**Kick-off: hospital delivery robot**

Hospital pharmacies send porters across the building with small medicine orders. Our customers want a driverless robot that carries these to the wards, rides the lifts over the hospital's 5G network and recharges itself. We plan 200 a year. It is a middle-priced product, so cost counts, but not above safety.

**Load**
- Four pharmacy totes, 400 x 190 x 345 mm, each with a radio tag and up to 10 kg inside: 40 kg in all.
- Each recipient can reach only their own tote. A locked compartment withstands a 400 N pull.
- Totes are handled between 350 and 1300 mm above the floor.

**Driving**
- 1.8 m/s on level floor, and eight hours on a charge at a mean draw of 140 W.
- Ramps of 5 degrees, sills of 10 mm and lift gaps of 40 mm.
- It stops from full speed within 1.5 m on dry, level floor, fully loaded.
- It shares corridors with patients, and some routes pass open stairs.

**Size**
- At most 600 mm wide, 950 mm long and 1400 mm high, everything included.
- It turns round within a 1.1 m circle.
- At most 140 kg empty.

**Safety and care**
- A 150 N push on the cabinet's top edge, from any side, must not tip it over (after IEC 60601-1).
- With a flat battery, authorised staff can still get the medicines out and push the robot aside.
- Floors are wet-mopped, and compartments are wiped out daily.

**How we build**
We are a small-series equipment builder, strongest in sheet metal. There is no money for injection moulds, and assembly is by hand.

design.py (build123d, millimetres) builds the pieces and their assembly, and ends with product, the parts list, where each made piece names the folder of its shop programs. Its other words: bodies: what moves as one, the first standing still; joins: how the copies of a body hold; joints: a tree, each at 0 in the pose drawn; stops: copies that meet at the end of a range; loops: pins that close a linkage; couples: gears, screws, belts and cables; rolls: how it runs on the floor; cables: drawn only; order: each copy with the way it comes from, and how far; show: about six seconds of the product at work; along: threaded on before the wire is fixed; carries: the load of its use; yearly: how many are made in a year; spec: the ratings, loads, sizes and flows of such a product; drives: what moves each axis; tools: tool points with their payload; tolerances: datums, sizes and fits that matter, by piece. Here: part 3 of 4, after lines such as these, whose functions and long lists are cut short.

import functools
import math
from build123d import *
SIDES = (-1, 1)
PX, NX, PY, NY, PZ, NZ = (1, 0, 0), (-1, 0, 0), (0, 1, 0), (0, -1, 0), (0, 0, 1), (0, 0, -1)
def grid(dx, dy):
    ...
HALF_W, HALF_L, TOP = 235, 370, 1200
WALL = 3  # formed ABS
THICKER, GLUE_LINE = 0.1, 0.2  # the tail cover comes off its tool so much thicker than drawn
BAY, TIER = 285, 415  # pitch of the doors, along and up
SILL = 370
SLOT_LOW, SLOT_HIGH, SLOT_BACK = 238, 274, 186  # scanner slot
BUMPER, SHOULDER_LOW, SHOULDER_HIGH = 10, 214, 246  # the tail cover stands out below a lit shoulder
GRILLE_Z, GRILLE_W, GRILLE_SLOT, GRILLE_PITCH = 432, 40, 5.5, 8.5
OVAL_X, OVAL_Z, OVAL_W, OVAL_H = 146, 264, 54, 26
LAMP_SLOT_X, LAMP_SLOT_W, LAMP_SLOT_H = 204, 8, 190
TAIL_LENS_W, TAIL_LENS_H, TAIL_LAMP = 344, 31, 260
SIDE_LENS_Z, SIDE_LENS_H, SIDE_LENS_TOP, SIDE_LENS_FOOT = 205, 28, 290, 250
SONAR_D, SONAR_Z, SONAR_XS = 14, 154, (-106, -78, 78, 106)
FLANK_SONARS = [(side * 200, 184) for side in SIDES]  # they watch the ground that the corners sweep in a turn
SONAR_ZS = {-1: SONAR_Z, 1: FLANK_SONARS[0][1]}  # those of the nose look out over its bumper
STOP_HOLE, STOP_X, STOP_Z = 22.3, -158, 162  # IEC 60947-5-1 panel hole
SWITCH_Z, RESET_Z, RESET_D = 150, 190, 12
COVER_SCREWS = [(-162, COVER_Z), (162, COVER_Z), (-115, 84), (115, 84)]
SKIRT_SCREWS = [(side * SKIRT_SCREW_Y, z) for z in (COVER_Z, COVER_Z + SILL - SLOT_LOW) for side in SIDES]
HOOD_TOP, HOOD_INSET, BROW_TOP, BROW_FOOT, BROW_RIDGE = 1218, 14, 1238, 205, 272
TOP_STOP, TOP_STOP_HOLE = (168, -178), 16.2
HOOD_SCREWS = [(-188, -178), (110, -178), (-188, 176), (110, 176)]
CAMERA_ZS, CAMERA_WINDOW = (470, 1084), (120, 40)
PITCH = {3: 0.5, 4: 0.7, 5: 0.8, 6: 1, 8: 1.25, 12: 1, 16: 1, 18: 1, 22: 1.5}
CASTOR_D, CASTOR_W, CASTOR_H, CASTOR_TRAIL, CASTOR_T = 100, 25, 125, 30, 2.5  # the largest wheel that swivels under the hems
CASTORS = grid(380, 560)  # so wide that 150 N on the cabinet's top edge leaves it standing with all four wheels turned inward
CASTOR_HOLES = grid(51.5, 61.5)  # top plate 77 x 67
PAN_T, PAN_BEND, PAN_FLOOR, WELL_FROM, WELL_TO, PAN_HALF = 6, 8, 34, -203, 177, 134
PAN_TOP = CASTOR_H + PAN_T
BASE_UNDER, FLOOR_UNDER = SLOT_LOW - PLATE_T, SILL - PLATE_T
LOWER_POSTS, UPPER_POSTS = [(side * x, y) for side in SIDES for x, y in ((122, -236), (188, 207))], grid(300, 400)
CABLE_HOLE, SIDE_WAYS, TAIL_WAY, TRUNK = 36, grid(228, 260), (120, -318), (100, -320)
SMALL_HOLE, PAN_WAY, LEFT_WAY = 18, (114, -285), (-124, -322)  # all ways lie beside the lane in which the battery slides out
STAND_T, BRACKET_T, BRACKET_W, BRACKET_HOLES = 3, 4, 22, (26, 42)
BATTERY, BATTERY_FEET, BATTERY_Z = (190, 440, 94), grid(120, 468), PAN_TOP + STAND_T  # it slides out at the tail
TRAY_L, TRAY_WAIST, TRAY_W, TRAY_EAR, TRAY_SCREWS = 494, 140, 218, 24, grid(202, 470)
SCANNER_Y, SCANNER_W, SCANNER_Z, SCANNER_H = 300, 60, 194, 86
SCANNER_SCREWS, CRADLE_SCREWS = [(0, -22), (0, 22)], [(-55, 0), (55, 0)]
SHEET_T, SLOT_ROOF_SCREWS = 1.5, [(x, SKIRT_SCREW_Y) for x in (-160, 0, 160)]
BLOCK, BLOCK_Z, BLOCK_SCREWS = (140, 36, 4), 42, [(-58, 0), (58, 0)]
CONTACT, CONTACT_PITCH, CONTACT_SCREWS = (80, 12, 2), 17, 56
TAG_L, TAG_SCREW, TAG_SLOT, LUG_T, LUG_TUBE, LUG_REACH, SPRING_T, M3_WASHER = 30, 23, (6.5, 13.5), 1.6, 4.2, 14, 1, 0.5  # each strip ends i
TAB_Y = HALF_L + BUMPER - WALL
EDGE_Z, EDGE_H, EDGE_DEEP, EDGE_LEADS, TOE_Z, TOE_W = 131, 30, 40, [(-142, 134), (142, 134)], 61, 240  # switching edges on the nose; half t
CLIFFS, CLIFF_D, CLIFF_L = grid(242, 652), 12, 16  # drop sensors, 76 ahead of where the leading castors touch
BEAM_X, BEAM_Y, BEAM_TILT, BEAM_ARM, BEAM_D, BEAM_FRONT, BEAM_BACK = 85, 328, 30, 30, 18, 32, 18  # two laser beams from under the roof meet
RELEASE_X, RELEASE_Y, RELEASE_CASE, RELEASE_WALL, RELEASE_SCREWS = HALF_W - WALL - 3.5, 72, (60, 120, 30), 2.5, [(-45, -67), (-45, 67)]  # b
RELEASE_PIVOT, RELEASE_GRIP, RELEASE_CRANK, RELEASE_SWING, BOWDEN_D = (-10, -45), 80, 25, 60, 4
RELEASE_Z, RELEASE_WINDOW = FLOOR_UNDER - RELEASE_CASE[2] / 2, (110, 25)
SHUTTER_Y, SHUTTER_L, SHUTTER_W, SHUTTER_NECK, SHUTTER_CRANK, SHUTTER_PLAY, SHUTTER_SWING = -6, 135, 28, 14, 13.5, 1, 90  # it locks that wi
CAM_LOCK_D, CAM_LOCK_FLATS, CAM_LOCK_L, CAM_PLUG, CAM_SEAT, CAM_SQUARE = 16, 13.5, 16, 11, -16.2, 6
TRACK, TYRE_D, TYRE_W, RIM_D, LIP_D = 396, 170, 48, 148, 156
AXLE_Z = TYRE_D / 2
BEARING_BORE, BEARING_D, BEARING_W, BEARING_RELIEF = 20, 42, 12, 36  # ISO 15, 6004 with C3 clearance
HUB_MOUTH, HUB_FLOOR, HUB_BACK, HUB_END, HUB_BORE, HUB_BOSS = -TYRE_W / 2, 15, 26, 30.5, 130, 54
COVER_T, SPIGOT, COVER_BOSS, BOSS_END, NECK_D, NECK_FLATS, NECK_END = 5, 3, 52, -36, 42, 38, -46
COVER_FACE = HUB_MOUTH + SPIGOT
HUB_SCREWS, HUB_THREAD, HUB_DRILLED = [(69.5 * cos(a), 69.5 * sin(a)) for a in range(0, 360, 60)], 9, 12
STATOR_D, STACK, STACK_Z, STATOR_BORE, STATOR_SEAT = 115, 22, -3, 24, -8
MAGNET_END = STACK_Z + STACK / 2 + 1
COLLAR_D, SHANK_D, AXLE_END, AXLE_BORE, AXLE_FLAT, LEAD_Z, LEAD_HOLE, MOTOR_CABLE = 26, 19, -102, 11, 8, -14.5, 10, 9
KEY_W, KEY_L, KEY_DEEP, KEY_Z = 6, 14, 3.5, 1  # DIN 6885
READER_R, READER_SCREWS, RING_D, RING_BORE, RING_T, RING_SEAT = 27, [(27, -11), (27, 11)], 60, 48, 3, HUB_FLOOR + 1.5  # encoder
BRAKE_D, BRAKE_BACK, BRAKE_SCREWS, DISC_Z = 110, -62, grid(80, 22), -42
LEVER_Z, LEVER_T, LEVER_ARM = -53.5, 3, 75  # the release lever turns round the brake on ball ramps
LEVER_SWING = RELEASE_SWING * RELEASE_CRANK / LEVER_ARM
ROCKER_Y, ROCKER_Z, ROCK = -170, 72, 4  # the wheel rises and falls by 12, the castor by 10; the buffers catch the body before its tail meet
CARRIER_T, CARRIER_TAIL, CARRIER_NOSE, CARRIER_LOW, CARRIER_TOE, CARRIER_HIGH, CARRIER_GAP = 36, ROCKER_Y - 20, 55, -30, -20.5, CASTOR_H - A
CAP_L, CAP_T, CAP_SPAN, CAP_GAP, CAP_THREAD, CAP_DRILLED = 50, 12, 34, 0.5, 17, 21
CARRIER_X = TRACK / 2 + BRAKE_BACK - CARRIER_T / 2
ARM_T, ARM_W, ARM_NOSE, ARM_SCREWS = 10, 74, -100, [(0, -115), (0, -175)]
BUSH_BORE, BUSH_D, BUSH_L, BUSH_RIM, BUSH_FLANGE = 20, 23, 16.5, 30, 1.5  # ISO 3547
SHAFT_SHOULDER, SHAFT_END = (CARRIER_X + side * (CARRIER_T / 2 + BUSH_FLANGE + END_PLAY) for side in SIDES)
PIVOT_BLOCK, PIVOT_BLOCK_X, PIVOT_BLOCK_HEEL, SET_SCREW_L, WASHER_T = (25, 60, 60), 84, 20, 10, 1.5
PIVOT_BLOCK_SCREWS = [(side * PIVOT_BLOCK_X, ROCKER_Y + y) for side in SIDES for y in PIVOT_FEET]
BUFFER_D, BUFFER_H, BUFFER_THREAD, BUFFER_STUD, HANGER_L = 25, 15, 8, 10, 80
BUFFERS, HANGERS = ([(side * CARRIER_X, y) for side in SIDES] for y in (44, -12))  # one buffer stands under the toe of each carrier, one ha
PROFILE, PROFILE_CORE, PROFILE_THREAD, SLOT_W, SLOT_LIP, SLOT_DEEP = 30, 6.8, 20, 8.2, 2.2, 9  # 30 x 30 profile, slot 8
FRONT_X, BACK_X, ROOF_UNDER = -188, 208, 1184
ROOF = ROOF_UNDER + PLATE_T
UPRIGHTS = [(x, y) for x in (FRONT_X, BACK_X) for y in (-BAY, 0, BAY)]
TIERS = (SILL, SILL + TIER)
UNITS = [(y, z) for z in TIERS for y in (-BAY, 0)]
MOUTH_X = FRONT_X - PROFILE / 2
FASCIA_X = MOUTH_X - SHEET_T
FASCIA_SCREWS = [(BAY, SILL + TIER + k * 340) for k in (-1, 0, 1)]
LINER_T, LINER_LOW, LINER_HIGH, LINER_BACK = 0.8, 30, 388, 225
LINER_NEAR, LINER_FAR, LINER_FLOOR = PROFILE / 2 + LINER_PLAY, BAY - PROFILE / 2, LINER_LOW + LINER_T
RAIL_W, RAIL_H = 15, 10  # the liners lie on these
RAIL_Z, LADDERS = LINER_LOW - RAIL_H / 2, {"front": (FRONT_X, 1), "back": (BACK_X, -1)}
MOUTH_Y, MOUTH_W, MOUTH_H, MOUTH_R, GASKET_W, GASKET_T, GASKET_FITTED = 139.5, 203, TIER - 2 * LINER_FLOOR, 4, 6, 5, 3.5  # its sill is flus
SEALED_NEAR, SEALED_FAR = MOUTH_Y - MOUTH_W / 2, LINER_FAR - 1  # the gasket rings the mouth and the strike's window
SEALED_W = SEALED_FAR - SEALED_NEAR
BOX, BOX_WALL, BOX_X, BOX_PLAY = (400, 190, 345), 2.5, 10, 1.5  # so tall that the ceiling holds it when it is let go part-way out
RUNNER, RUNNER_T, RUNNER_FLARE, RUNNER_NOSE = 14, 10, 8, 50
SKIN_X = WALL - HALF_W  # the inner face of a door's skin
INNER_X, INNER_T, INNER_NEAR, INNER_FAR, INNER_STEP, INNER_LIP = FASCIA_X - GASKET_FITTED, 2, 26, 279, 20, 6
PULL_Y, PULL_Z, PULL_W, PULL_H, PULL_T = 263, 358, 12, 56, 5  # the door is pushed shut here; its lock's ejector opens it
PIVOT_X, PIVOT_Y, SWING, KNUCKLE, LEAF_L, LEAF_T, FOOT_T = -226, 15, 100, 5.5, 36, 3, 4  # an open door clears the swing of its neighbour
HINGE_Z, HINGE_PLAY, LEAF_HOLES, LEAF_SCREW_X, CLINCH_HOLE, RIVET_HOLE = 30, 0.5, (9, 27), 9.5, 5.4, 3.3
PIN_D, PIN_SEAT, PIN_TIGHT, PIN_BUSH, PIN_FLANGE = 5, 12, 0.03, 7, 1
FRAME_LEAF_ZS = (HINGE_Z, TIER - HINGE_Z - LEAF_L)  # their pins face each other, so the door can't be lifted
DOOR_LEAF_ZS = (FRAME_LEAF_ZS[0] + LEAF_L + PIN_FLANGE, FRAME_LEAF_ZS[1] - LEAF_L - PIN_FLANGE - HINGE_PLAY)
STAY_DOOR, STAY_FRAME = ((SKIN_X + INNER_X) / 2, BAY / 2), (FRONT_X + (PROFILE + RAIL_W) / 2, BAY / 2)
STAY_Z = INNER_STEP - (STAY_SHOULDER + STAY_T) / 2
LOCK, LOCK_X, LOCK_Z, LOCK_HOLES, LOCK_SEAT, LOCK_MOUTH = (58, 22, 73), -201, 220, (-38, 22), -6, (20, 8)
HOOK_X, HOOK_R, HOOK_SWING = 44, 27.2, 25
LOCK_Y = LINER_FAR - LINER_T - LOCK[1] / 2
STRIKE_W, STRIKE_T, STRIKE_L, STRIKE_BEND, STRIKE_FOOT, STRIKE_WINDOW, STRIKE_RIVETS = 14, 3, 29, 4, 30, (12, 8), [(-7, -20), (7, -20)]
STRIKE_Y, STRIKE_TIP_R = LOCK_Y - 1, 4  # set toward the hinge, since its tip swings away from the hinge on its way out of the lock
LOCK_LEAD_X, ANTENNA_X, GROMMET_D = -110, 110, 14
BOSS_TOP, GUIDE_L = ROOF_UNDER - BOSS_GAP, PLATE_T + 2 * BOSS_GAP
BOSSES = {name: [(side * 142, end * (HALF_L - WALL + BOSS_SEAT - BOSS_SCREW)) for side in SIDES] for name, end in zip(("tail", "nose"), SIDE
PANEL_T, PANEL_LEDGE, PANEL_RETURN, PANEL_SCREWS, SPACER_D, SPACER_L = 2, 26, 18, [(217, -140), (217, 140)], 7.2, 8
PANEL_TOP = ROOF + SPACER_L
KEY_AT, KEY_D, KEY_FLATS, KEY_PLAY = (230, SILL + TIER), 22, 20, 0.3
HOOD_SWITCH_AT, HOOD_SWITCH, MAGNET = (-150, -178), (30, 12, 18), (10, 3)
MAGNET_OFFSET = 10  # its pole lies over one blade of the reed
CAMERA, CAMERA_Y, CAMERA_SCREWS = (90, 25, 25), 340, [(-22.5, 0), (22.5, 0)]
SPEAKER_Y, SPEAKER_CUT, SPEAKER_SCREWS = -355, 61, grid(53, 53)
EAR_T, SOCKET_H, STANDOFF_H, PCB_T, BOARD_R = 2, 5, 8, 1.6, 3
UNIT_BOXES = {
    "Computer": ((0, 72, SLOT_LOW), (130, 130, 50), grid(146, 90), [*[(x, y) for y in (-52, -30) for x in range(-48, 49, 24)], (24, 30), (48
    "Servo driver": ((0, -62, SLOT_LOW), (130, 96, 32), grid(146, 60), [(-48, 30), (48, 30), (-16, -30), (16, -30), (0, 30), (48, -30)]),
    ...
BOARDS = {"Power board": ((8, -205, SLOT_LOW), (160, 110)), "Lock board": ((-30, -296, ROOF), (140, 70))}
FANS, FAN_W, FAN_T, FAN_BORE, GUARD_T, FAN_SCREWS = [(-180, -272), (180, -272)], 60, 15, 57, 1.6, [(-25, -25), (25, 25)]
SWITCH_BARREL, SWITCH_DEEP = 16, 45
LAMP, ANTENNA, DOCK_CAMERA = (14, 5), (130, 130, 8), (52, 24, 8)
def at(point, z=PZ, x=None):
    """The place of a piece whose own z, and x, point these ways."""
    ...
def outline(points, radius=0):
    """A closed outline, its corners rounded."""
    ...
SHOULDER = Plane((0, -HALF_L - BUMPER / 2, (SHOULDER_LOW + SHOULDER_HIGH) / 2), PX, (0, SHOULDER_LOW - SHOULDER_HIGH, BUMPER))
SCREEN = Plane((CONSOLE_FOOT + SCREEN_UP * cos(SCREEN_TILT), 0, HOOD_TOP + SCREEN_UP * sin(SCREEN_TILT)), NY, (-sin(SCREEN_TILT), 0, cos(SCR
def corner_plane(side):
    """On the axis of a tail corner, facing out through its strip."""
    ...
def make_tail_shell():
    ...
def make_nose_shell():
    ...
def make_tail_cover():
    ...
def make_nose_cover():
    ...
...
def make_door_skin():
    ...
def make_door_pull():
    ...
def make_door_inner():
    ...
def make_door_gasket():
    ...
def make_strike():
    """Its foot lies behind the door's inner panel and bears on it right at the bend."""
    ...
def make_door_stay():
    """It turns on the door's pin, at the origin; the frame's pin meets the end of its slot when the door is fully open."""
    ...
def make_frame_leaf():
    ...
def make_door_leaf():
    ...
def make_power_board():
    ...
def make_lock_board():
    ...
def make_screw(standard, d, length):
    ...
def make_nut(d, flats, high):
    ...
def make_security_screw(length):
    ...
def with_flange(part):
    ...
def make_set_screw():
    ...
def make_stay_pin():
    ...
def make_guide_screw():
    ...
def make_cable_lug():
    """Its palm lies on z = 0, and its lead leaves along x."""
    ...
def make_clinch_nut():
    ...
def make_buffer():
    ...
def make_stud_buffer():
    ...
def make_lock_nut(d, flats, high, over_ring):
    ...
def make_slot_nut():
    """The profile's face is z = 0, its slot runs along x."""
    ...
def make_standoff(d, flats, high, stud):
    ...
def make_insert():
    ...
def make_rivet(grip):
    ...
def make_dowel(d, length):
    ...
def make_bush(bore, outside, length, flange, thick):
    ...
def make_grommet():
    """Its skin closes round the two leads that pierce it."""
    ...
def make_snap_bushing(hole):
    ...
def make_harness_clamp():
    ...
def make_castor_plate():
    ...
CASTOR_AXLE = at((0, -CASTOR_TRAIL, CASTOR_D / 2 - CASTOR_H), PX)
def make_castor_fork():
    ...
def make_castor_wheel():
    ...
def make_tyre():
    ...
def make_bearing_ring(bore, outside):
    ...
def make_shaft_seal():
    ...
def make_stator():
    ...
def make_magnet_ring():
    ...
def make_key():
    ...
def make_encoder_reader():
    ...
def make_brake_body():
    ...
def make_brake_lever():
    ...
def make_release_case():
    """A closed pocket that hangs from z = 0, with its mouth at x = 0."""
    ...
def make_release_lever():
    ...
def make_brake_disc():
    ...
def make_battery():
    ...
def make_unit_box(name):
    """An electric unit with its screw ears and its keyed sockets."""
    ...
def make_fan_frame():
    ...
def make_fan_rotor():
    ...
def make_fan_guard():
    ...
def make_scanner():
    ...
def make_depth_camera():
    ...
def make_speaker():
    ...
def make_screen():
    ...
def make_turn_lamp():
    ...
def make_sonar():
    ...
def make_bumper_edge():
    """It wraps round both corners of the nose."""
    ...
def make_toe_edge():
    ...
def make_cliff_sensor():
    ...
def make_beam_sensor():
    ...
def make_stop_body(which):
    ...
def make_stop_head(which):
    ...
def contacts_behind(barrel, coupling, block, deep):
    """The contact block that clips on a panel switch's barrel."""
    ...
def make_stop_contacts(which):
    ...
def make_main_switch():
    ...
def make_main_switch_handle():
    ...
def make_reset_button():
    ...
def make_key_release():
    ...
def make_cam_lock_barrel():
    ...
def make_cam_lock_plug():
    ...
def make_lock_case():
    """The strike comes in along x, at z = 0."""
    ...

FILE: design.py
def make_lock_hook():
    """Across the lock's whole mouth its holding face is an arc about its pivot, so no pull on the door turns it; a door pushed shut cams it down by its sloping back."""
    mouth, face = LOCK_MOUTH[1] / 2, HOOK_X - HOOK_R
    with BuildPart() as hook:
        with BuildSketch(Plane.XZ):
            add(outline([(6.5, -mouth), (face - 0.5, mouth + 1), (face + 1, mouth + 1), (face + 1, -mouth)]))
            with Locations((HOOK_X, 0)):
                Circle(HOOK_R, mode=Mode.SUBTRACT)
            add(outline([(6.5, -11), (6.5, -mouth), (27, -mouth), (HOOK_X, 4), (HOOK_X, -5), (28, -11)]))
            with Locations((HOOK_X, 0)):
                Circle(6)
                Circle(2.03, mode=Mode.SUBTRACT)
        extrude(amount=1.5, both=True)
    return hook.part


def make_medicine_box():
    with BuildPart() as box:
        extrude(rounded(*BOX[:2], 14), BOX[2])
        fillet(box.edges().group_by(Axis.Z)[0], 3)
        extrude(Plane.XY.offset(BOX_WALL) * rounded(BOX[0] - 2 * BOX_WALL, BOX[1] - 2 * BOX_WALL, 14 - BOX_WALL), BOX[2], mode=Mode.SUBTRACT)
        with BuildSketch(Plane.YZ), Locations((0, BOX[2] - 35)):  # hand holes
            SlotOverall(95, 28)
        extrude(amount=BOX[0], both=True, mode=Mode.SUBTRACT)
    return box.part


# ---------------------------------------------------------------- where each copy lies, by the group that it belongs to
HANDS = {"left": -1, "right": 1}
ENDS = {"tail": -1, "nose": 1}
WHEELS = {hand: at((side * TRACK / 2, 0, AXLE_Z), (side, 0, 0), (0, side, 0)) for hand, side in HANDS.items()}
CARRIERS = {hand: Pos(side * CARRIER_X, 0, AXLE_Z) for hand, side in HANDS.items()}
SWIVELS = {f"castor {k}": Pos(x, y, CASTOR_H) for k, (x, y) in enumerate(CASTORS, 1)}
TAIL_CASTORS, NOSE_CASTORS = ({castor: place for castor, place in SWIVELS.items() if end * place.position.Y > 0} for end in SIDES)
SHAFT_ENDS = {f"{hand} pivot": at((side * SHAFT_END, ROCKER_Y, ROCKER_Z), (side, 0, 0)) for hand, side in HANDS.items()}
DOORS = {f"door {k}": Pos(0, y, z) for k, (y, z) in enumerate(UNITS, 1)}
FACES = {"tail": -HALF_L - BUMPER - THICKER, "nose": HALF_L}
STOPS = {"tail stop": at((STOP_X, FACES["tail"], STOP_Z), NY), "top stop": Pos(*TOP_STOP, HOOD_TOP)}
MAIN_SWITCH, RESET = at((0, FACES["tail"], SWITCH_Z), NY), at((0, FACES["tail"], RESET_Z), NY)
KEY_RELEASE = at((HALF_W, *KEY_AT), PX)
CHARGER = at((0, -TAB_Y, BLOCK_Z), NY)
STRIPS = {pole: CHARGER * Rot(0, 0, turn) * Pos(0, CONTACT_PITCH / 2, BLOCK[2]) for pole, turn in (("minus", 180), ("plus", 0))}
TAGS = {pole: strip * at((CONTACT[0] / 2 - CONTACT[2], 0, -TAG_SCREW), NX, NZ) for pole, strip in STRIPS.items()}
SHUTTER = at((HALF_W, SHUTTER_Y, RELEASE_Z), PX)
CAM_SCREW = SHUTTER * at((0, 0, CAM_SEAT - SHEET_T), NZ)
SPEAKER = at((0, SPEAKER_Y, GRILLE_Z), NY)
CAMERAS = [CAMERA_STANDS[0] * Location(TILTED_FACE), at((0, CAMERA_Y, CAMERA_ZS[1]), PY)]
RELEASE_LEVER = RELEASE * Pos(*RELEASE_PIVOT, -RELEASE_CASE[2] / 2)
LOCK_SCREWS = [at((FRONT_X, LINER_FAR, LOCK_Z + z), NY, PZ) for z in LOCK_HOLES]
LEAF_SCREWS = [at((MOUTH_X, 0, leaf + hole), NX, PZ) for leaf in FRAME_LEAF_ZS for hole in LEAF_HOLES]
EDGE_SCREWS = [at((MOUTH_X, y, z), NX, PZ) for y, z in FASCIA_SCREWS]


def each(frames, *places):
    return {group: [frame * place for place in places or [Location()]] for group, frame in frames.items()}


def once(*places):
    return {"": list(places) or [Location()]}


def level(points, z, way=PZ):
    return [at((x, y, z), way) for x, y in points]


def lifted(places, by):
    return [place * Pos(0, 0, by) for place in places]


PLACES = {
    **{name: once() for name in ("Chassis pan", "Slot roof", "Tail shell", "Nose shell", "Tail cover", "Nose cover", "Left skirt", "Right skirt", "Deck", "Hood")},
    "Base plate": once(Pos(0, 0, BASE_UNDER)),
    "Floor plate": once(Pos(0, 0, FLOOR_UNDER)),
    "Roof plate": once(Pos(0, 0, ROOF_UNDER)),
    "Base post": once(*level(LOWER_POSTS, PAN_TOP)),
    "Post": once(*level(UPPER_POSTS, SLOT_LOW)),
    "Battery tray": once(Pos(0, 0, PAN_TOP)),
    "Cover bracket": BRACKETS,
    "Scanner cradle": once(Pos(0, SCANNER_Y, SCANNER_Z)),
    "Contact block": once(CHARGER),
    "Contact strip": each(STRIPS),
    "Cable lug": each(TAGS),
    "Spring washer": {**each(TAGS, Pos(0, 0, LUG_T)), "shutter": [CAM_SCREW]},
    "Nut M4": each(TAGS, Pos(0, 0, LUG_T + SPRING_T)),
    "Castor plate": each(SWIVELS),
    "Castor fork": each(SWIVELS),
    "Castor wheel": each(SWIVELS, CASTOR_AXLE),
    "Pivot shaft": once(at((0, ROCKER_Y, ROCKER_Z), PX)),
    "Pivot block": once(*[Pos(side * PIVOT_BLOCK_X, ROCKER_Y, PAN_FLOOR) for side in SIDES]),
    "Set screw": once(*[Pos(side * PIVOT_BLOCK_X, ROCKER_Y, ROCKER_Z + SHAFT_BODY + SET_SCREW_L) for side in SIDES]),
    "Pivot washer": each(SHAFT_ENDS),
    "Buffer": once(*level(BUFFERS, PAN_FLOOR)),
    "Buffer hanger": once(*level(HANGERS, BASE_UNDER, NZ)),
    "Stud buffer": once(*level(HANGERS, BASE_UNDER - HANGER_L, NZ)),
    "Carrier": each(CARRIERS),
    "Axle cap": each(CARRIERS, Pos(0, 0, -AXLE_FLAT - CAP_T / 2)),
    "Castor arm": {"left": [at((0, 0, CASTOR_H + ARM_T), NZ, NX)], "right": [Pos(0, 0, CASTOR_H)]},
    "Pivot bush": each(CARRIERS, *[at((side * CARRIER_T / 2, *CARRIER_EYE), (side, 0, 0)) for side in SIDES]),
    **{name: each(WHEELS) for name in ("Axle", "Hub shell", "Hub cover", "Tyre", "Stator", "Encoder reader", "Brake body")},
    "Key": each(WHEELS, at((0, KEY_DEEP - STATOR_BORE / 2, KEY_Z), NY, PZ)),
    "Lead bush": each(WHEELS, at((0, -AXLE_BORE / 2, LEAD_Z), NY)),
    "Axle gland": each(WHEELS, Pos(0, 0, AXLE_END - 3)),
    "Magnet ring": each(WHEELS, Pos(0, 0, MAGNET_END)),
    "Encoder ring": each(WHEELS, Pos(0, 0, RING_SEAT - RING_T)),
    **{name: each(WHEELS, Pos(0, 0, COVER_FACE - BEARING_W), Pos(0, 0, HUB_FLOOR)) for name in ("Bearing inner", "Bearing outer")},
    "Shaft seal": each(WHEELS, Pos(0, 0, NECK_END)),
    "Brake disc": each(WHEELS, Pos(0, 0, DISC_Z)),
    "Brake lever": each(WHEELS, Pos(0, 0, LEVER_Z) * Rot(0, 0, LEVER_SWING)),
    "Release case": once(RELEASE),
    "Release lever": once(RELEASE_LEVER),
    **{name: once(SHUTTER) for name in ("Release shutter", "Cam lock barrel", "Cam lock plug")},
    "Cam lock nut": once(SHUTTER * at((0, 0, -WALL), NZ)),
    "Upright": {ladder: level([point for point in UPRIGHTS if point[0] == x], SILL) for ladder, (x, _) in LADDERS.items()},
    "Liner rail": {ladder: [Pos(x + way * (PROFILE + RAIL_W) / 2, 0, z + RAIL_Z) for z in TIERS] for ladder, (x, way) in LADDERS.items()},
    "Fascia": once(Pos(FASCIA_X, 0, 0)),
    **{name: each(DOORS) for name in ("Liner body", "Liner wall", "Door skin", "Door inner")},

    "Runner": each(DOORS, *[at((MOUTH_X + 1, MOUTH_Y + side * (BOX[1] / 2 + BOX_PLAY), LINER_FLOOR + RUNNER_T * (side < 0)), (0, 0, side)) for side in SIDES]),
    "Medicine box": each(DOORS, Pos(BOX_X, MOUTH_Y, LINER_FLOOR)),
    "Tag antenna": each(DOORS, at((ANTENNA_X, LINER_FAR - LINER_T, LOCK_Z), NY)),
    "Grommet": each(DOORS, at((LOCK_LEAD_X, LINER_FAR - LINER_T, LOCK_Z), PY)),
    **{name: each(DOORS, Pos(LOCK_X, LOCK_Y, LOCK_Z)) for name in ("Lock case", "Lock hook")},
    "Door pull": each(DOORS, at((SKIN_X, PULL_Y, PULL_Z), NX)),
    "Door gasket": each(DOORS, at((INNER_X, SEALED_NEAR + SEALED_W / 2, TIER / 2), PX)),
    "Strike": each(DOORS, Pos(INNER_X, STRIKE_Y, LOCK_Z)),
    "Frame leaf": each(DOORS, *[Pos(PIVOT_X, PIVOT_Y, z) for z in FRAME_LEAF_ZS]),
    "Hinge pin": each(DOORS, Pos(PIVOT_X, PIVOT_Y, FRAME_LEAF_ZS[0] + LEAF_L - PIN_SEAT), at((PIVOT_X, PIVOT_Y, FRAME_LEAF_ZS[1] + PIN_SEAT), NZ)),
    "Door leaf": each(DOORS, *[Pos(PIVOT_X, PIVOT_Y, z) for z in DOOR_LEAF_ZS]),
    "Hinge bush": each(DOORS, at((PIVOT_X, PIVOT_Y, DOOR_LEAF_ZS[0]), NZ), Pos(PIVOT_X, PIVOT_Y, DOOR_LEAF_ZS[1] + LEAF_L)),
    "Door stay": each(DOORS, Pos(*STAY_DOOR, STAY_Z)),
    "Stay pin": {**each(DOORS, at((*STAY_DOOR, INNER_STEP), NZ)), "rails": [place * at((*STAY_FRAME, LINER_LOW - RAIL_H), NZ) for place in DOORS.values()]},
    "Clinch nut": {
        **each(DOORS, *[at((PIVOT_X + LEAF_SCREW_X, INNER_NEAR + INNER_T, leaf + hole), PY) for leaf in DOOR_LEAF_ZS for hole in LEAF_HOLES], Pos(*STAY_DOOR, INNER_STEP + INNER_T)),
        "side": level(PANEL_SCREWS, SILL + PANEL_T)},
    "Side panel": once(),
    "Panel spacer": once(*level(PANEL_SCREWS, ROOF)),
    "Shell boss": {shell: [at((*point, z), (0, 0, up), (up * ENDS[shell], 0, 0)) for z, up in ((SILL, 1), (BOSS_TOP, -1)) for point in points] for shell, points in BOSSES.items()},
    "Insert": {shell: level(points, SILL, NZ) + level(points, BOSS_TOP) for shell, points in BOSSES.items()},
    "Boss screw": {shell: level(points, FLOOR_UNDER, NZ) for shell, points in BOSSES.items()},
    "Guide screw": {shell: level(points, BOSS_TOP) for shell, points in BOSSES.items()},
    "Corner strip": once(*[Location(corner_plane(side)) for side in SIDES]),
    "Turn lamp": once(*[Location(corner_plane(side)) * Rot(0, -8, 0) for side in SIDES]),
    "Tail lens": once(Location(SHOULDER.offset(GLUE_LINE))),
    "Tail lamp": once(Location(SHOULDER) * Pos(0, -2, -WALL - LAMP[1])),
    "Side lens": {hand: [at((side * HALF_W, 0, SIDE_LENS_Z), (side, 0, 0), (0, side, 0))] for hand, side in HANDS.items()},
    "Side lamp": {hand: [at((-side * SKIN_X, 0, SIDE_LENS_Z), (-side, 0, 0))] for hand, side in HANDS.items()},
    "Oval window": {"tail": [at((OVAL_X, -HALF_L, OVAL_Z), NY)], "nose": [at((x, HALF_L, z), PY) for x, z in BEAM_WINDOWS]},
    "Docking camera": once(at((OVAL_X, WALL - HALF_L, OVAL_Z), PY)),
    "Camera window": once(*[at((0, HALF_L, z), PY) for z in CAMERA_ZS]),
    "Floor camera stand": once(CAMERA_STANDS[0]),
    "Camera stand": once(CAMERA_STANDS[1]),
    "Depth camera": once(*CAMERAS),
    "Beam stand": once(*BEAM_STANDS),
    "Beam sensor": each(BEAMS),
    "Panel nut M18": each(BEAMS, Location(), at((0, 0, -STAND_T), NZ)),
    "Speaker stand": once(SPEAKER_STAND),
    "Speaker": once(SPEAKER),
    "Scanner": once(Pos(0, SCANNER_Y, SCANNER_Z)),
    "Sonar": {name: [at((x, FACES[name], SONAR_ZS[end]), (0, end, 0)) for x in SONAR_XS] for name, end in ENDS.items()},
    "Flank sonar": {hand: [at((side * HALF_W, y, z), (side, 0, 0)) for y, z in FLANK_SONARS] for hand, side in HANDS.items()},
    "Bumper edge": once(Pos(0, -GLUE_LINE / 2, EDGE_Z)),  # the nose cover comes off its tool a little thinner than drawn
    "Toe edge": once(at((0, HALF_L - GLUE_LINE / 2, TOE_Z), PY)),
    "Cliff sensor": {name: level([(x, y) for x, y in CLIFFS if end * y > 0], CASTOR_H, NZ) for name, end in ENDS.items()},
    "Hood switch": once(Pos(*HOOD_SWITCH_AT, ROOF)),
    "Hood magnet": once(Pos(MAGNET_OFFSET, 0) * at((*HOOD_SWITCH_AT, HOOD_TOP - WALL), NZ)),
    "Screen": once(Location(SCREEN.offset(-WALL))),
    **{f"{button.capitalize()} {part}": once(place) for button, place in STOPS.items() for part in ("body", "head", "contacts")},
    **{name: once(MAIN_SWITCH) for name in ("Main switch", "Main switch handle", "Main switch contacts")},
    "Reset button": once(RESET),
    "Key release": once(KEY_RELEASE),
    "Panel nut M22": each({"tail stop": STOPS["tail stop"], "switch": MAIN_SWITCH}, at((0, 0, -WALL - THICKER), NZ)),
    "Key nut": once(KEY_RELEASE * at((0, 0, -PANEL_T), NZ)),
    "Panel nut M16": once(STOPS["top stop"] * at((0, 0, -WALL), NZ)),
    "Panel nut M12": {"reset": [RESET * at((0, 0, -WALL - THICKER), NZ)], "cliffs": level(CLIFFS, PAN_TOP)},
    "Battery": once(Pos(0, 0, BATTERY_Z)),
    "Snap bushing": {"base": level([*SIDE_WAYS, TAIL_WAY], SLOT_LOW), "floor": level([TRUNK], SILL), "roof": level(ROOF_WAYS, ROOF)},
    "Small bushing": {"pan": level([PAN_WAY], PAN_TOP), "base": level([LEFT_WAY], SLOT_LOW)},
    "Harness clamp": once(*[at((TRUNK[0], LINER_NEAR - BAY, SILL + z), NY) for z in (280, TIER + 180)], at((TRUNK[0], LINER_FAR, SILL + 360), PY)),
    **{name: once(Pos(*unit[0])) for name, unit in UNIT_BOXES.items()},
    **{name: once(Pos(*board[0]) * Pos(0, 0, STANDOFF_H)) for name, board in BOARDS.items()},
    **{name: once(*level(FANS, SLOT_LOW)) for name in ("Fan frame", "Fan rotor")},
    "Fan guard": once(*level(FANS, SLOT_LOW + FAN_T)),
    "Board standoff": {"base": level(unit_holes(SLOT_LOW)[1][0], SLOT_LOW), "roof": level(unit_holes(ROOF)[1][0], ROOF)},
    "Hood standoff": once(*level(HOOD_SCREWS, ROOF)),
    "Slot nut": {**each(DOORS, *LOCK_SCREWS, *LEAF_SCREWS), "fascia": EDGE_SCREWS},
    "Hinge screw": each(DOORS, *lifted(LEAF_SCREWS, SHEET_T + FOOT_T)),
    "Strike rivet": each(DOORS, *[at((INNER_X, STRIKE_Y + y, LOCK_Z + z), PX) for y, z in STRIKE_RIVETS]),
    "Nut M8": each(SWIVELS, *level(CASTOR_HOLES, -CASTOR_T, NZ)),
    "Washer M3": once(*[CHARGER * place for place in level(grid(CONTACT_SCREWS, CONTACT_PITCH), 0, NZ)]),
    "Nut M3": once(*[CHARGER * place for place in level(grid(CONTACT_SCREWS, CONTACT_PITCH), -M3_WASHER, NZ)]),
    "Screw M8x25": {**each(TAIL_CASTORS, *level(CASTOR_HOLES, ARM_T)), **each(CARRIERS, *level(ARM_SCREWS, CARRIER_HIGH + ARM_T))},
    "Screw M8x20": {
        **each(NOSE_CASTORS, *level(CASTOR_HOLES, PAN_T)), **each(SHAFT_ENDS, Pos(0, 0, WASHER_T)), "blocks": level(PIVOT_BLOCK_SCREWS, PAN_FLOOR - PAN_T, NZ),
        "pan": level(LOWER_POSTS, CASTOR_H, NZ), "base": level(LOWER_POSTS, SLOT_LOW), "posts": level(UPPER_POSTS, BASE_UNDER, NZ),
        "floor": level(UPPER_POSTS, SILL), "uprights": level(UPRIGHTS, FLOOR_UNDER, NZ), "roof": level(UPRIGHTS, ROOF)},
    "Screw M6x25": each(CARRIERS, *level([(0, side * CAP_SPAN / 2) for side in SIDES], -AXLE_FLAT - CAP_T, NZ)),
    "Screw M6x12": {"battery": level(BATTERY_FEET, BATTERY_Z + 3), "buffers": level(BUFFERS, PAN_FLOOR - PAN_T, NZ)},
    "Screw M5x45": each(WHEELS, *level(BRAKE_SCREWS, BRAKE_BACK - CARRIER_T, NZ)),
    "Screw M5x10": once(*[CHARGER * place for place in level(BLOCK_SCREWS, BLOCK[2])]),
    "Cover screw": {
        "hood": level(HOOD_SCREWS, HOOD_TOP),
        **{name: [at((x, FACES[name], z), (0, end, 0)) for x, z in COVER_SCREWS] for name, end in ENDS.items()},
        **{hand: [at((side * HALF_W, y, z), (side, 0, 0)) for y, z in SKIRT_SCREWS] for hand, side in HANDS.items()}},
    "Screw M4x30": {ladder: [at((x - way * (PROFILE / 2 - SLOT_DEEP), y, z + RAIL_Z), (-way, 0, 0)) for z in TIERS for y in (-BAY, 0, BAY)] for ladder, (x, way) in LADDERS.items()},
    "Screw M4x25": {
        **each(DOORS, *lifted(LOCK_SCREWS, LINER_FAR - LOCK_Y - LOCK_SEAT)),
        "fans": level([(x + dx, y + dy) for x, y in FANS for dx, dy in FAN_SCREWS], SLOT_LOW + FAN_T + GUARD_T)},
    "Screw M4x16": once(*level(PANEL_SCREWS, PANEL_TOP)),
    "Screw M4x12": {**each(WHEELS, *level(HUB_SCREWS, HUB_MOUTH - COVER_T, NZ)), "side": level(PANEL_SCREWS, FLOOR_UNDER, NZ)},
    "Screw M4x10": {
        "base": level(BRACKET_SCREWS["base"], BASE_UNDER - BRACKET_T, NZ), "floor": level(BRACKET_SCREWS["floor"], FLOOR_UNDER - BRACKET_T, NZ),
        **each(TAGS, at((0, 0, -CONTACT[2]), NZ))},
    "Screw M4x8": {
        **each(DOORS, *[at((PIVOT_X + LEAF_SCREW_X, INNER_NEAR - LEAF_T, leaf + hole), NY) for leaf in DOOR_LEAF_ZS for hole in LEAF_HOLES]),
        "release": [RELEASE * place for place in level(RELEASE_SCREWS, -EAR_T, NZ)], "fascia": lifted(EDGE_SCREWS, SHEET_T), "slot": level(SLOT_ROOF_SCREWS, SLOT_LOW + SHEET_T),
        "base": level(unit_holes(SLOT_LOW)[0][0], SLOT_LOW + EAR_T), "roof": level(unit_holes(ROOF)[0][0], ROOF + EAR_T),
        "low stands": level(stand_holes(SPEAKER_STAND, CAMERA_STANDS[0]), SILL + STAND_T), "high stands": level(stand_holes(CAMERA_STANDS[1], *BEAM_STANDS), ROOF_UNDER - STAND_T, NZ),
        "tray": level(TRAY_SCREWS, BATTERY_Z), "cradle": level([(x, SCANNER_Y) for x, _ in CRADLE_SCREWS], BASE_UNDER - STAND_T, NZ), "shutter": lifted([CAM_SCREW], SPRING_T)},
    "Screw M3x12": once(*[CHARGER * place for place in level(grid(CONTACT_SCREWS, CONTACT_PITCH), BLOCK[2] + CONTACT[2])]),
    "Screw M3x8": {
        **each(WHEELS, *level(READER_SCREWS, 3)), "scanner": level([(x, SCANNER_Y + y) for x, y in SCANNER_SCREWS], SCANNER_Z - STAND_T, NZ),
        **each(dict(zip(("low camera", "high camera"), CAMERAS)), *level(CAMERA_SCREWS, -STAND_T, NZ))},
    "Screw M3x6": {
        "speaker": [SPEAKER * place for place in level(SPEAKER_SCREWS, 1)],
        "base": level(unit_holes(SLOT_LOW)[1][0], SLOT_LOW + STANDOFF_H + PCB_T), "roof": level(unit_holes(ROOF)[1][0], ROOF + STANDOFF_H + PCB_T)},
}
COPIES = {f"{name}-{k}": (name, group, place) for name, groups in PLACES.items() for k, (group, place) in enumerate(((g, p) for g in groups for p in groups[g]), 1)}


def copies(name, *groups):
    """Names of a piece's copies: all, or those of these groups."""
    return [copy for copy, (piece, group, _) in COPIES.items() if piece == name and (not groups or group in groups)]


def place_of(copy):
    return COPIES[copy][2]


def placed(name, piece):
    return [place_of(copy) * piece for copy in copies(name)]


if __name__ == "__main__":
    assembly = Compound(children=[
        *placed("Chassis pan", make_chassis_pan()),  # Chassis pan
        *placed("Battery tray", make_battery_tray()),  # Battery tray
        *placed("Base plate", make_base_plate()),  # Base plate
        *placed("Floor plate", make_floor_plate()),  # Floor plate
        *placed("Roof plate", make_roof_plate()),  # Roof plate
        *placed("Post", make_post()),  # Post
        *placed("Base post", make_base_post()),  # Base post
        *placed("Cover bracket", make_cover_bracket()),  # Cover bracket
        *placed("Scanner cradle", make_scanner_cradle()),  # Scanner cradle
        *placed("Slot roof", make_slot_roof()),  # Slot roof
        *placed("Contact block", make_contact_block()),  # Contact block
        *placed("Contact strip", make_contact_strip()),  # Contact strip
        *placed("Pivot shaft", make_pivot_shaft()),  # Pivot shaft
        *placed("Pivot block", make_pivot_block()),  # Pivot block
        *placed("Castor arm", make_castor_arm()),  # Castor arm
        *placed("Carrier", make_carrier()),  # Carrier
        *placed("Axle cap", make_axle_cap()),  # Axle cap
        *placed("Axle", make_axle()),  # Axle
        *placed("Hub shell", make_hub_shell()),  # Hub shell
        *placed("Hub cover", make_hub_cover()),  # Hub cover
        *placed("Upright", make_upright()),  # Upright
        *placed("Liner rail", make_liner_rail()),  # Liner rail
        *placed("Fascia", make_fascia()),  # Fascia
        *placed("Liner body", make_liner_body()),  # Liner body
        *placed("Liner wall", make_liner_wall()),  # Liner wall
        *placed("Runner", make_runner()),  # Runner
        *placed("Camera stand", make_camera_stand()),  # Camera stand
        *placed("Floor camera stand", make_floor_camera_stand()),  # Floor camera stand
        *placed("Beam stand", make_beam_stand()),  # Beam stand
        *placed("Speaker stand", make_speaker_stand()),  # Speaker stand
        *placed("Door skin", make_door_skin()),  # Door skin
        *placed("Door inner", make_door_inner()),  # Door inner
        *placed("Door pull", make_door_pull()),  # Door pull
        *placed("Door gasket", make_door_gasket()),  # Door gasket
        *placed("Strike", make_strike()),  # Strike
        *placed("Door stay", make_door_stay()),  # Door stay
        *placed("Frame leaf", make_frame_leaf()),  # Frame leaf
        *placed("Door leaf", make_door_leaf()),  # Door leaf
        *placed("Tail shell", make_tail_shell()),  # Tail shell
        *placed("Nose shell", make_nose_shell()),  # Nose shell
        *placed("Side panel", make_side_panel()),  # Side panel
        *placed("Shell boss", make_shell_boss()),  # Shell boss
        *placed("Tail cover", make_tail_cover()),  # Tail cover
        *placed("Nose cover", make_nose_cover()),  # Nose cover
        *placed("Left skirt", make_left_skirt()),  # Left skirt
        *placed("Right skirt", make_right_skirt()),  # Right skirt
        *placed("Release shutter", make_release_shutter()),  # Release shutter
        *placed("Deck", make_deck()),  # Deck
        *placed("Hood", make_hood()),  # Hood
        *placed("Corner strip", make_corner_strip()),  # Corner strip
        *placed("Tail lens", make_tail_lens()),  # Tail lens
        *placed("Side lens", make_side_lens()),  # Side lens
        *placed("Oval window", make_oval_window()),  # Oval window
        *placed("Camera window", make_camera_window()),  # Camera window
        *placed("Power board", make_power_board()),  # Power board
        *placed("Lock board", make_lock_board()),  # Lock board
        *placed("Castor plate", make_castor_plate()),  # Castor plate
        *placed("Castor fork", make_castor_fork()),  # Castor fork
        *placed("Castor wheel", make_castor_wheel()),  # Castor wheel
        *placed("Tyre", make_tyre()),  # Tyre
        *placed("Stator", make_stator()),  # Stator
        *placed("Magnet ring", make_magnet_ring()),  # Magnet ring
        *placed("Key", make_key()),  # Key
        *placed("Encoder ring", tube(RING_D, RING_BORE, RING_T)),  # Encoder ring
        *placed("Encoder reader", make_encoder_reader()),  # Encoder reader
        *placed("Bearing inner", make_bearing_ring(BEARING_BORE, 27)),  # Bearing inner
        *placed("Bearing outer", make_bearing_ring(27.1, BEARING_D)),  # Bearing outer
        *placed("Shaft seal", make_shaft_seal()),  # Shaft seal
        *placed("Brake body", make_brake_body()),  # Brake body
        *placed("Brake disc", make_brake_disc()),  # Brake disc
        *placed("Brake lever", make_brake_lever()),  # Brake lever
        *placed("Release case", make_release_case()),  # Release case
        *placed("Release lever", make_release_lever()),  # Release lever
        *placed("Cam lock barrel", make_cam_lock_barrel()),  # Cam lock barrel
        *placed("Cam lock plug", make_cam_lock_plug()),  # Cam lock plug
        *placed("Cam lock nut", make_nut(CAM_LOCK_D, 19, 2.5)),  # Cam lock nut
        *placed("Pivot bush", make_bush(BUSH_BORE, BUSH_D, BUSH_L, BUSH_RIM, BUSH_FLANGE)),  # Pivot bush
        *placed("Pivot washer", tube(BUSH_RIM, 8.4, WASHER_T)),  # Pivot washer
        *placed("Buffer", make_buffer()),  # Buffer
        *placed("Stud buffer", make_stud_buffer()),  # Stud buffer
        *placed("Buffer hanger", make_standoff(6, 10, HANGER_L, BUFFER_STUD)),  # Buffer hanger
        *placed("Hinge bush", make_bush(PIN_D + 0.05, PIN_BUSH, 8, 11, PIN_FLANGE)),  # Hinge bush
        *placed("Hinge pin", make_dowel(PIN_D, 20)),  # Hinge pin
        *placed("Stay pin", make_stay_pin()),  # Stay pin
        *placed("Lock case", make_lock_case()),  # Lock case
        *placed("Lock hook", make_lock_hook()),  # Lock hook
        *placed("Medicine box", make_medicine_box()),  # Medicine box
        *placed("Tag antenna", flat_piece(rounded(*ANTENNA[:2], 8), ANTENNA[2])),  # Tag antenna
        *placed("Lead bush", tube(LEAD_HOLE + 0.1, 8.6, 10)),  # Lead bush
        *placed("Axle gland", tube(AXLE_BORE + 0.5, MOTOR_CABLE, 12)),  # Axle gland
        *placed("Snap bushing", make_snap_bushing(CABLE_HOLE)),  # Snap bushing
        *placed("Small bushing", make_snap_bushing(SMALL_HOLE)),  # Small bushing
        *placed("Cable lug", make_cable_lug()),  # Cable lug
        *placed("Harness clamp", make_harness_clamp()),  # Harness clamp
        *placed("Grommet", make_grommet()),  # Grommet
        *placed("Battery", make_battery()),  # Battery
        *placed("Computer", make_unit_box("Computer")),  # Computer
        *placed("Servo driver", make_unit_box("Servo driver")),  # Servo driver
        *placed("Safety controller", make_unit_box("Safety controller")),  # Safety controller
        *placed("Network switch", make_unit_box("Network switch")),  # Network switch
        *placed("Converter 24 V", make_unit_box("Converter 24 V")),  # Converter 24 V
        *placed("Converter 12 V", make_unit_box("Converter 12 V")),  # Converter 12 V
        *placed("Contactor", make_unit_box("Contactor")),  # Contactor
        *placed("Main fuse", make_unit_box("Main fuse")),  # Main fuse
        *placed("Router", make_unit_box("Router")),  # Router
        *placed("Tag reader", make_unit_box("Tag reader")),  # Tag reader
        *placed("Fan frame", make_fan_frame()),  # Fan frame
        *placed("Fan rotor", make_fan_rotor()),  # Fan rotor
        *placed("Fan guard", make_fan_guard()),  # Fan guard
        *placed("Scanner", make_scanner()),  # Scanner
        *placed("Depth camera", make_depth_camera()),  # Depth camera
        *placed("Docking camera", flat_piece(rounded(*DOCK_CAMERA[:2], 4), DOCK_CAMERA[2])),  # Docking camera
        *placed("Sonar", make_sonar()),  # Sonar
        *placed("Flank sonar", make_sonar()),  # Flank sonar
        *placed("Bumper edge", make_bumper_edge()),  # Bumper edge
        *placed("Toe edge", make_toe_edge()),  # Toe edge
        *placed("Cliff sensor", make_cliff_sensor()),  # Cliff sensor
        *placed("Beam sensor", make_beam_sensor()),  # Beam sensor
        *placed("Hood switch", flat_piece(rounded(*HOOD_SWITCH[:2], 2), HOOD_SWITCH[2])),  # Hood switch
        *placed("Hood magnet", make_dowel(*MAGNET)),  # Hood magnet
        *placed("Speaker", make_speaker()),  # Speaker
        *placed("Screen", make_screen()),  # Screen
        *placed("Turn lamp", make_turn_lamp()),  # Turn lamp
        *placed("Tail lamp", flat_piece(rounded(TAIL_LAMP, LAMP[0], 2), LAMP[1])),  # Tail lamp
        *placed("Side lamp", flat_piece(rounded(LAMP_SLOT_H + 16, LAMP[0], 2), LAMP[1])),  # Side lamp
        *placed("Tail stop body", make_stop_body("tail stop")),  # Tail stop body
        *placed("Tail stop head", make_stop_head("tail stop")),  # Tail stop head
        *placed("Tail stop contacts", make_stop_contacts("tail stop")),  # Tail stop contacts
        *placed("Top stop body", make_stop_body("top stop")),  # Top stop body
        *placed("Top stop head", make_stop_head("top stop")),  # Top stop head
        *placed("Top stop contacts", make_stop_contacts("top stop")),  # Top stop contacts
        *placed("Main switch", make_main_switch()),  # Main switch
        *placed("Main switch handle", make_main_switch_handle()),  # Main switch handle
        *placed("Main switch contacts", contacts_behind(SWITCH_BARREL, (34, 30), (40, 9.8), SWITCH_DEEP)),  # Main switch contacts
        *placed("Panel nut M16", make_nut(16, 19, 4)),  # Panel nut M16
        *placed("Reset button", make_reset_button()),  # Reset button
        *placed("Key release", make_key_release()),  # Key release
        *placed("Key nut", make_nut(KEY_D, 27, 4)),  # Key nut
        *placed("Panel nut M22", make_nut(22, 27, 5)),  # Panel nut M22
        *placed("Panel nut M18", make_nut(BEAM_D, 24, 4)),  # Panel nut M18
        *placed("Panel nut M12", make_nut(12, 15, 2.5)),  # Panel nut M12
        *placed("Board standoff", make_standoff(3, 5.5, STANDOFF_H, 6)),  # Board standoff
        *placed("Hood standoff", make_standoff(4, 7, HOOD_TOP - WALL - ROOF, 6)),  # Hood standoff
        *placed("Insert", make_insert()),  # Insert
        *placed("Slot nut", make_slot_nut()),  # Slot nut
        *placed("Clinch nut", make_clinch_nut()),  # Clinch nut
        *placed("Panel spacer", tube(SPACER_D, 4.2, SPACER_L)),  # Panel spacer
        *placed("Strike rivet", make_rivet(STRIKE_T + INNER_T)),  # Strike rivet
        *placed("Nut M8", make_lock_nut(8, 13, 6.8, 9.2)),  # Nut M8
        *placed("Nut M4", make_nut(4, 7, 3.2)),  # Nut M4
        *placed("Nut M3", make_lock_nut(3, 5.5, 2.4, 4)),  # Nut M3
        *placed("Spring washer", tube(9, 4.3, SPRING_T)),  # Spring washer
        *placed("Washer M3", tube(7, 3.2, M3_WASHER)),  # Washer M3
        *placed("Cover screw", with_flange(make_security_screw(8))),  # Cover screw
        *placed("Boss screw", with_flange(make_screw("ISO7380", 4, 12))),  # Boss screw
        *placed("Guide screw", make_guide_screw()),  # Guide screw
        *placed("Hinge screw", make_security_screw(12)),  # Hinge screw
        *placed("Set screw", make_set_screw()),  # Set screw
        *placed("Screw M8x25", make_screw("ISO7380", 8, 25)),  # Screw M8x25
        *placed("Screw M8x20", make_screw("ISO7380", 8, 20)),  # Screw M8x20
        *placed("Screw M6x25", make_screw("ISO4762", 6, 25)),  # Screw M6x25

        *placed("Screw M6x12", make_screw("ISO7380", 6, 12)),  # Screw M6x12
        *placed("Screw M5x45", make_screw("ISO4762", 5, 45)),  # Screw M5x45
        *placed("Screw M5x10", make_screw("ISO7380", 5, 10)),  # Screw M5x10
        *placed("Screw M4x30", make_screw("ISO7380", 4, 30)),  # Screw M4x30
        *placed("Screw M4x25", make_screw("ISO4762", 4, 25)),  # Screw M4x25
        *placed("Screw M4x16", make_screw("ISO7380", 4, 16)),  # Screw M4x16
        *placed("Screw M4x12", make_screw("ISO7380", 4, 12)),  # Screw M4x12
        *placed("Screw M4x10", make_screw("ISO7380", 4, 10)),  # Screw M4x10
        *placed("Screw M4x8", make_screw("ISO7380", 4, 8)),  # Screw M4x8
        *placed("Screw M3x12", make_screw("ISO7380", 3, 12)),  # Screw M3x12
        *placed("Screw M3x8", make_screw("ISO7380", 3, 8)),  # Screw M3x8
        *placed("Screw M3x6", make_screw("ISO7380", 3, 6)),  # Screw M3x6
    ])


# ---------------------------------------------------------------- pieces
def made(folder, material, finish, **more):
    return {"folder": folder, "material": material, "finish": finish, **more}


def bought(name, material, finish, grams, *threads):
    return {"bought": name, "material": material, "finish": finish, "grams": grams, **({"threads": list(threads)} if threads else {})}


def thread(male, d, z0, z1, x=0, y=0):
    return {"male": male, "d": d, "pitch": PITCH[d], "from": [x, y, z0], "to": [x, y, z1]}


WHITE, BLUE, BLACK, SMOKE = "#f1f3f5 paint", "#14254d paint", "black paint", "#1b1e33 plastic"
SHEET_AL, BAR_AL, PROFILE_AL, STEEL, STAINLESS = "aluminium 5052-H32", "aluminium 6061-T6", "aluminium 6063-T6", "mild steel S235", "stainless steel 304"
CASTOR = "hospital swivel castor 100 x 25, non-marking polyurethane, 125 high, plate 77 x 67, 75 kg"
MOTOR = "frameless outer-rotor torque motor 130 x 22, 48 V, 200 W, 7 N m, 20 N m peak, 270 rpm, Hall sensors"
ENCODER = "magnetic encoder ring and reader 60, 4096 steps"
BRAKE = "spring-applied brake 10 N m, 24 V, 110 x 26, with release lever and Bowden lug"
RELEASE_HANDLE = "recessed over-centre hand lever for two Bowden cables, 25 mm pull, with switch, 2 NC"
CAM_LOCK = "cam lock 16 x 16 without cam, quarter turn, key held while unlocked, keyed alike"
DOOR_LOCK = "motor-driven cabinet lock 12 V 0.6 A, holds 500 N, frees under 50 N, with door switch, ejector and pull release"
TAIL_BUTTON = "twist-release emergency stop button, 22 mm, head 40, 2 NC"
TOP_BUTTON = "twist-release emergency stop button, 16 mm, head 30, 2 NC"
SELECTOR = "two-position selector switch, 22 mm, maintained, 2 NO, 10 A"
FAN = "axial fan 60 x 60 x 15, 12 V, 28 m3/h"
SONAR = "ultrasonic safety sensor 14 mm with rubber collar, 24 V, self-testing"
PIECES = {
    "Chassis pan": made("chassis_pan", STEEL, BLACK),
    "Battery tray": made("battery_tray", STEEL, "zinc steel"),
    "Base plate": made("base_plate", SHEET_AL, BLACK),
    "Floor plate": made("floor_plate", SHEET_AL, "aluminium"),
    "Roof plate": made("roof_plate", SHEET_AL, "aluminium"),
    "Post": made("post", "free-cutting steel 11SMnPb30", "zinc steel"),
    "Base post": made("base_post", "free-cutting steel 11SMnPb30", "zinc steel"),
    "Cover bracket": made("cover_bracket", STEEL, "zinc steel"),
    "Scanner cradle": made("scanner_cradle", STEEL, "zinc steel"),
    "Slot roof": made("slot_roof", SHEET_AL, BLACK),
    "Contact block": made("contact_block", "phenolic laminate", "black plastic"),
    "Contact strip": made("contact_strip", "copper", "nickel"),
    "Pivot shaft": made("pivot_shaft", "alloy steel 42CrMo4", "zinc steel"),
    "Pivot block": made("pivot_block", BAR_AL, "aluminium"),
    "Castor arm": made("castor_arm", "structural steel S355", "zinc steel"),
    "Carrier": made("carrier", BAR_AL, "aluminium"),
    "Axle cap": made("axle_cap", STEEL, "zinc steel"),
    "Axle": made("axle", "alloy steel 42CrMo4", "blackened steel"),
    "Hub shell": made("hub_shell", BAR_AL, "aluminium"),
    "Hub cover": made("hub_cover", BAR_AL, "aluminium"),
    "Upright": made("upright", PROFILE_AL, "aluminium"),
    "Liner rail": made("liner_rail", BAR_AL, "aluminium"),
    "Fascia": made("fascia", SHEET_AL, WHITE),
    "Liner body": made("liner_body", STAINLESS, "stainless steel"),
    "Liner wall": made("liner_wall", STAINLESS, "stainless steel"),
    "Runner": made("runner", "ABS", "light grey plastic"),
    "Camera stand": made("camera_stand", STEEL, "zinc steel"),
    "Floor camera stand": made("floor_camera_stand", STEEL, "zinc steel"),
    "Beam stand": made("beam_stand", STEEL, "zinc steel"),
    "Speaker stand": made("speaker_stand", STEEL, BLACK),
    "Door skin": made("door_skin", "ABS", WHITE),
    "Door inner": made("door_inner", SHEET_AL, WHITE),
    "Door pull": made("door_pull", "ABS", "#5d6670 plastic"),
    "Door gasket": made("door_gasket", "foam", "grey foam"),
    "Strike": made("strike", STAINLESS, "stainless steel"),
    "Door stay": made("door_stay", STAINLESS, "stainless steel"),
    "Frame leaf": made("frame_leaf", PROFILE_AL, "aluminium"),
    "Door leaf": made("door_leaf", PROFILE_AL, "aluminium"),
    "Tail shell": made("tail_shell", "ABS", WHITE),
    "Nose shell": made("nose_shell", "ABS", WHITE),
    "Side panel": made("side_panel", SHEET_AL, WHITE),
    "Shell boss": made("shell_boss", "ABS", "white plastic"),
    "Tail cover": made("tail_cover", "ABS", WHITE),
    "Nose cover": made("nose_cover", "ABS", WHITE),
    "Left skirt": made("left_skirt", "ABS", WHITE),
    "Right skirt": made("right_skirt", "ABS", WHITE),
    "Release shutter": made("release_shutter", STAINLESS, "stainless steel"),
    "Deck": made("deck", "ABS", BLUE),
    "Hood": made("hood", "ABS", WHITE),
    "Corner strip": made("corner_strip", "acrylic", SMOKE),
    "Tail lens": made("tail_lens", "acrylic", "#ffd5d2 plastic"),
    "Side lens": made("side_lens", "acrylic", "#3c444c plastic"),
    "Oval window": made("oval_window", "acrylic", SMOKE),
    "Camera window": made("camera_window", "acrylic", SMOKE),
    "Power board": made("power_board", "FR4", "green plastic"),
    "Lock board": made("lock_board", "FR4", "green plastic"),
    "Castor plate": bought(CASTOR, "zinc steel", "zinc steel", 153),
    "Castor fork": bought(CASTOR, "zinc steel", "blackened steel", 194),
    "Castor wheel": bought(CASTOR, "polyurethane on nylon", "dark grey plastic", 87),
    "Tyre": bought("polyurethane tyre 170 x 48 on a steel band, bore 148", "polyurethane on steel", "dark grey plastic", 670),
    "Stator": bought(MOTOR, "electrical steel and copper", "copper", 1350, *[thread(False, 3, 0, 2 * STACK_Z, x, y) for x, y in READER_SCREWS]),
    "Magnet ring": bought(MOTOR, "steel and magnets", "steel", 470),
    "Key": bought("parallel key DIN 6885 A 6 x 6 x 14", "steel C45", "steel", 3.6),
    "Encoder ring": bought(ENCODER, "steel", "blackened steel", 20),
    "Encoder reader": bought(ENCODER, "pbt", "black plastic", 8),
    "Bearing inner": {"bought": "BEARING 6004"},
    "Bearing outer": {"bought": "BEARING 6004"},
    "Shaft seal": bought("radial shaft seal 20 x 30 x 7, NBR", "rubber NBR", "black rubber", 5),
    "Brake body": bought(BRAKE, "steel", "zinc steel", 1160, *[thread(False, 5, BRAKE_BACK, BRAKE_BACK + 12, x, y) for x, y in BRAKE_SCREWS]),
    "Brake disc": bought(BRAKE, "steel with friction lining", "blackened steel", 150),
    "Brake lever": bought(BRAKE, "steel", "zinc steel", 38),
    "Release case": bought(RELEASE_HANDLE, "pa6, glass-filled", "black plastic", 110),
    "Release lever": bought(RELEASE_HANDLE, "pa6, glass-filled", "red plastic", 18),
    "Cam lock barrel": bought(CAM_LOCK, "zinc die-cast", "chrome", 11.6, thread(True, CAM_LOCK_D, 0, -CAM_LOCK_L)),
    "Cam lock plug": bought(CAM_LOCK, "zinc die-cast", "chrome", 10.5, thread(False, 4, CAM_SEAT + 0.2 - SHEET_T, CAM_SEAT + 7)),
    "Cam lock nut": bought("lock nut M16 x 1, steel", "zinc steel", "zinc steel", 2.2, thread(False, CAM_LOCK_D, 0, 2.5)),
    "Pivot bush": bought("flanged plain bush 20 x 23 x 16.5, flange 30, plastic", "filled pa6 with solid lubricant", "dark grey plastic", 3.1),
    "Pivot washer": bought("large or penny washer M8, 30 x 1.5, zinc steel", "zinc steel", "zinc steel", 7.7),
    "Buffer": bought("rubber stop buffer 25 x 15 on a steel plate, tapped M6", "rubber on steel", "black rubber", 16, thread(False, 6, 0, BUFFER_THREAD)),
    "Stud buffer": bought("rubber stop buffer 25 x 15 on a steel plate, stud M6 x 10", "rubber on steel", "black rubber", 18, thread(True, 6, 0, -BUFFER_STUD)),
    "Buffer hanger": bought("hexagon standoff M6 x 80, male-female, 10 across flats, steel", "zinc steel", "zinc steel", 54, thread(True, 6, 0, -BUFFER_STUD), thread(False, 6, HANGER_L, HANGER_L - 12.5)),
    "Hinge bush": bought("dry-running plastic flange bush 5 x 7 x 8, flange 11", "filled pa6 with solid lubricant", "dark grey plastic", 0.3),
    "Hinge pin": bought("ISO 8734 dowel 5 m6 x 20, hardened stainless", "hardened stainless steel", "ground steel", 3.1),
    "Stay pin": bought("low-head shoulder screw 8 x 2.5, M4 x 8, 10.9, zinc plated", "hardened steel", "zinc steel", 3.8, thread(True, 4, 0, -8)),
    "Lock case": bought(DOOR_LOCK, "zinc steel", "zinc steel", 150),
    "Lock hook": bought(DOOR_LOCK, "hardened steel", "steel", 9),
    "Medicine box": bought("medicine tote 400 x 190 x 345 with RFID tag", "PP", "#3f7fc4 plastic", 1050),
    "Tag antenna": bought("UHF RFID near-field antenna 130 x 130 x 8, self-adhesive", "ABS", "light grey plastic", 150),
    "Lead bush": bought("rubber cable bush 10 x 8.6 x 10", "rubber", "black rubber", 0.25),
    "Axle gland": bought("rubber cable seal 11.5 x 9 x 12 for an 11 mm bore", "rubber", "black rubber", 0.55),
    "Snap bushing": bought("snap bushing for a 36 mm hole, panel to 6", "pa6", "black plastic", 2),
    "Small bushing": bought("snap bushing for an 18 mm hole, panel to 6", "pa6", "black plastic", 1),
    "Cable lug": bought("tubular cable lug 2.5 mm2, M4", "copper, tinned", "tin", 1.2),
    "Harness clamp": bought("stand-off harness clamp 29 mm, self-adhesive", "pa6", "black plastic", 9),
    "Grommet": bought("closed rubber grommet for a 14 mm hole, thin sheet", "rubber", "black rubber", 0.6),
    "Battery": bought("LiFePO4 battery pack 48 V 25 Ah with BMS protection, thermistor and CAN, steel case", "steel", "#2b5fb0 paint", 13000),
    "Computer": bought("fanless embedded computer 24 V 35 W with inertial unit, CAN, RS485 and audio amplifier", "aluminium", "dark grey paint", 1300),
    "Servo driver": bought("two-axis brushless servo driver 48 V, 15 A a channel, 30 A peak, CAN, with two-channel safe torque off, 24 V logic supply, encoder outputs and braking chopper", "aluminium", "black paint", 480),
    "Safety controller": bought("two-channel safety controller 24 V with speed monitor, field switching, and torque-off, brake and contactor outputs", "PC", "yellow plastic", 320),
    "Network switch": bought("Ethernet switch 24 V 3 W", "steel", "dark grey paint", 220),
    "Converter 24 V": bought("DC-DC converter 48 V to 24 V 8 A, three outputs fused 4 A, potted", "aluminium", "aluminium", 290),
    "Converter 12 V": bought("DC-DC converter 48 V to 12 V 10 A, two fan outputs fused 1 A, potted", "aluminium", "aluminium", 290),
    "Contactor": bought("DC contactor 60 V 50 A, 24 V coil, mirror contact", "pbt", "black plastic", 220),
    "Main fuse": bought("fuse holder with 40 A 58 V bolt-down fuse", "pbt", "black plastic", 55),
    "Router": bought("5G and Wi-Fi router 12 V 8 W with inner antennas", "ABS", "black plastic", 230),
    "Tag reader": bought("four-port UHF RFID reader 12 V 5 W", "aluminium", "aluminium", 240),
    "Fan frame": bought(FAN, "pbt, glass-filled", "black plastic", 20),
    "Fan rotor": bought(FAN, "pbt, glass-filled", "dark grey plastic", 14),
    "Fan guard": bought("wire finger guard 60 x 60", "steel", "chrome", 12),
    "Scanner": bought("safety laser scanner 270 degrees, 24 V 4 W, 60 x 60 x 86", "aluminium", "black plastic", 250, *[thread(False, 3, 0, 7, x, y) for x, y in SCANNER_SCREWS]),
    "Depth camera": bought("stereo depth camera 90 x 25 x 25, USB", "aluminium", "aluminium", 72, *[thread(False, 3, 0, 7, x, y) for x, y in CAMERA_SCREWS]),
    "Docking camera": bought("infrared camera module 52 x 24 x 8, USB, self-adhesive", "ABS", "black plastic", 14),
    "Sonar": bought(SONAR, "ABS", "dark grey plastic", 6),
    "Flank sonar": bought(f"{SONAR}, pale face", "ABS", "light grey plastic", 6),
    "Bumper edge": bought("foam safety bumper 470 x 30 x 40, cut to the contour, self-adhesive", "polyurethane foam, rubber skin", "black rubber", 165),
    "Toe edge": bought("foam safety bumper 240 x 30 x 40, self-adhesive", "polyurethane foam, rubber skin", "black rubber", 82),
    "Cliff sensor": bought("infrared distance switch M12, 24 V, range 200 mm", "brass", "nickel", 18, thread(True, CLIFF_D, -CLIFF_L, -0.5)),
    "Beam sensor": bought("infrared laser distance switch M18, class 1, 24 V, range 4 m, with test input", "brass", "nickel", 45, thread(True, BEAM_D, -BEAM_BACK, BEAM_FRONT)),
    "Hood switch": bought("reed contact 30 x 12 x 18, self-adhesive", "ABS", "white plastic", 6),
    "Hood magnet": {"bought": "MAGNET 10x3"},
    "Speaker": bought("voice loudspeaker 8 ohm 5 W, square frame 66, 33 deep", "zinc steel", "black paint", 138),
    "Screen": bought("touch screen 10.1 inch, 12 V 6 W, with bonding gasket", "glass", "#5f686c plastic", 520),
    "Turn lamp": bought("flexible LED strip 12 V 2 W, 206 x 24, self-adhesive", "silicone", "white plastic", 22),
    "Tail lamp": bought("LED bar 12 V 2 W, red, 260 x 14, self-adhesive", "PC", "red plastic", 24),
    "Side lamp": bought("LED bar 12 V 1.5 W, 206 x 14, self-adhesive", "PC", "white plastic", 19),
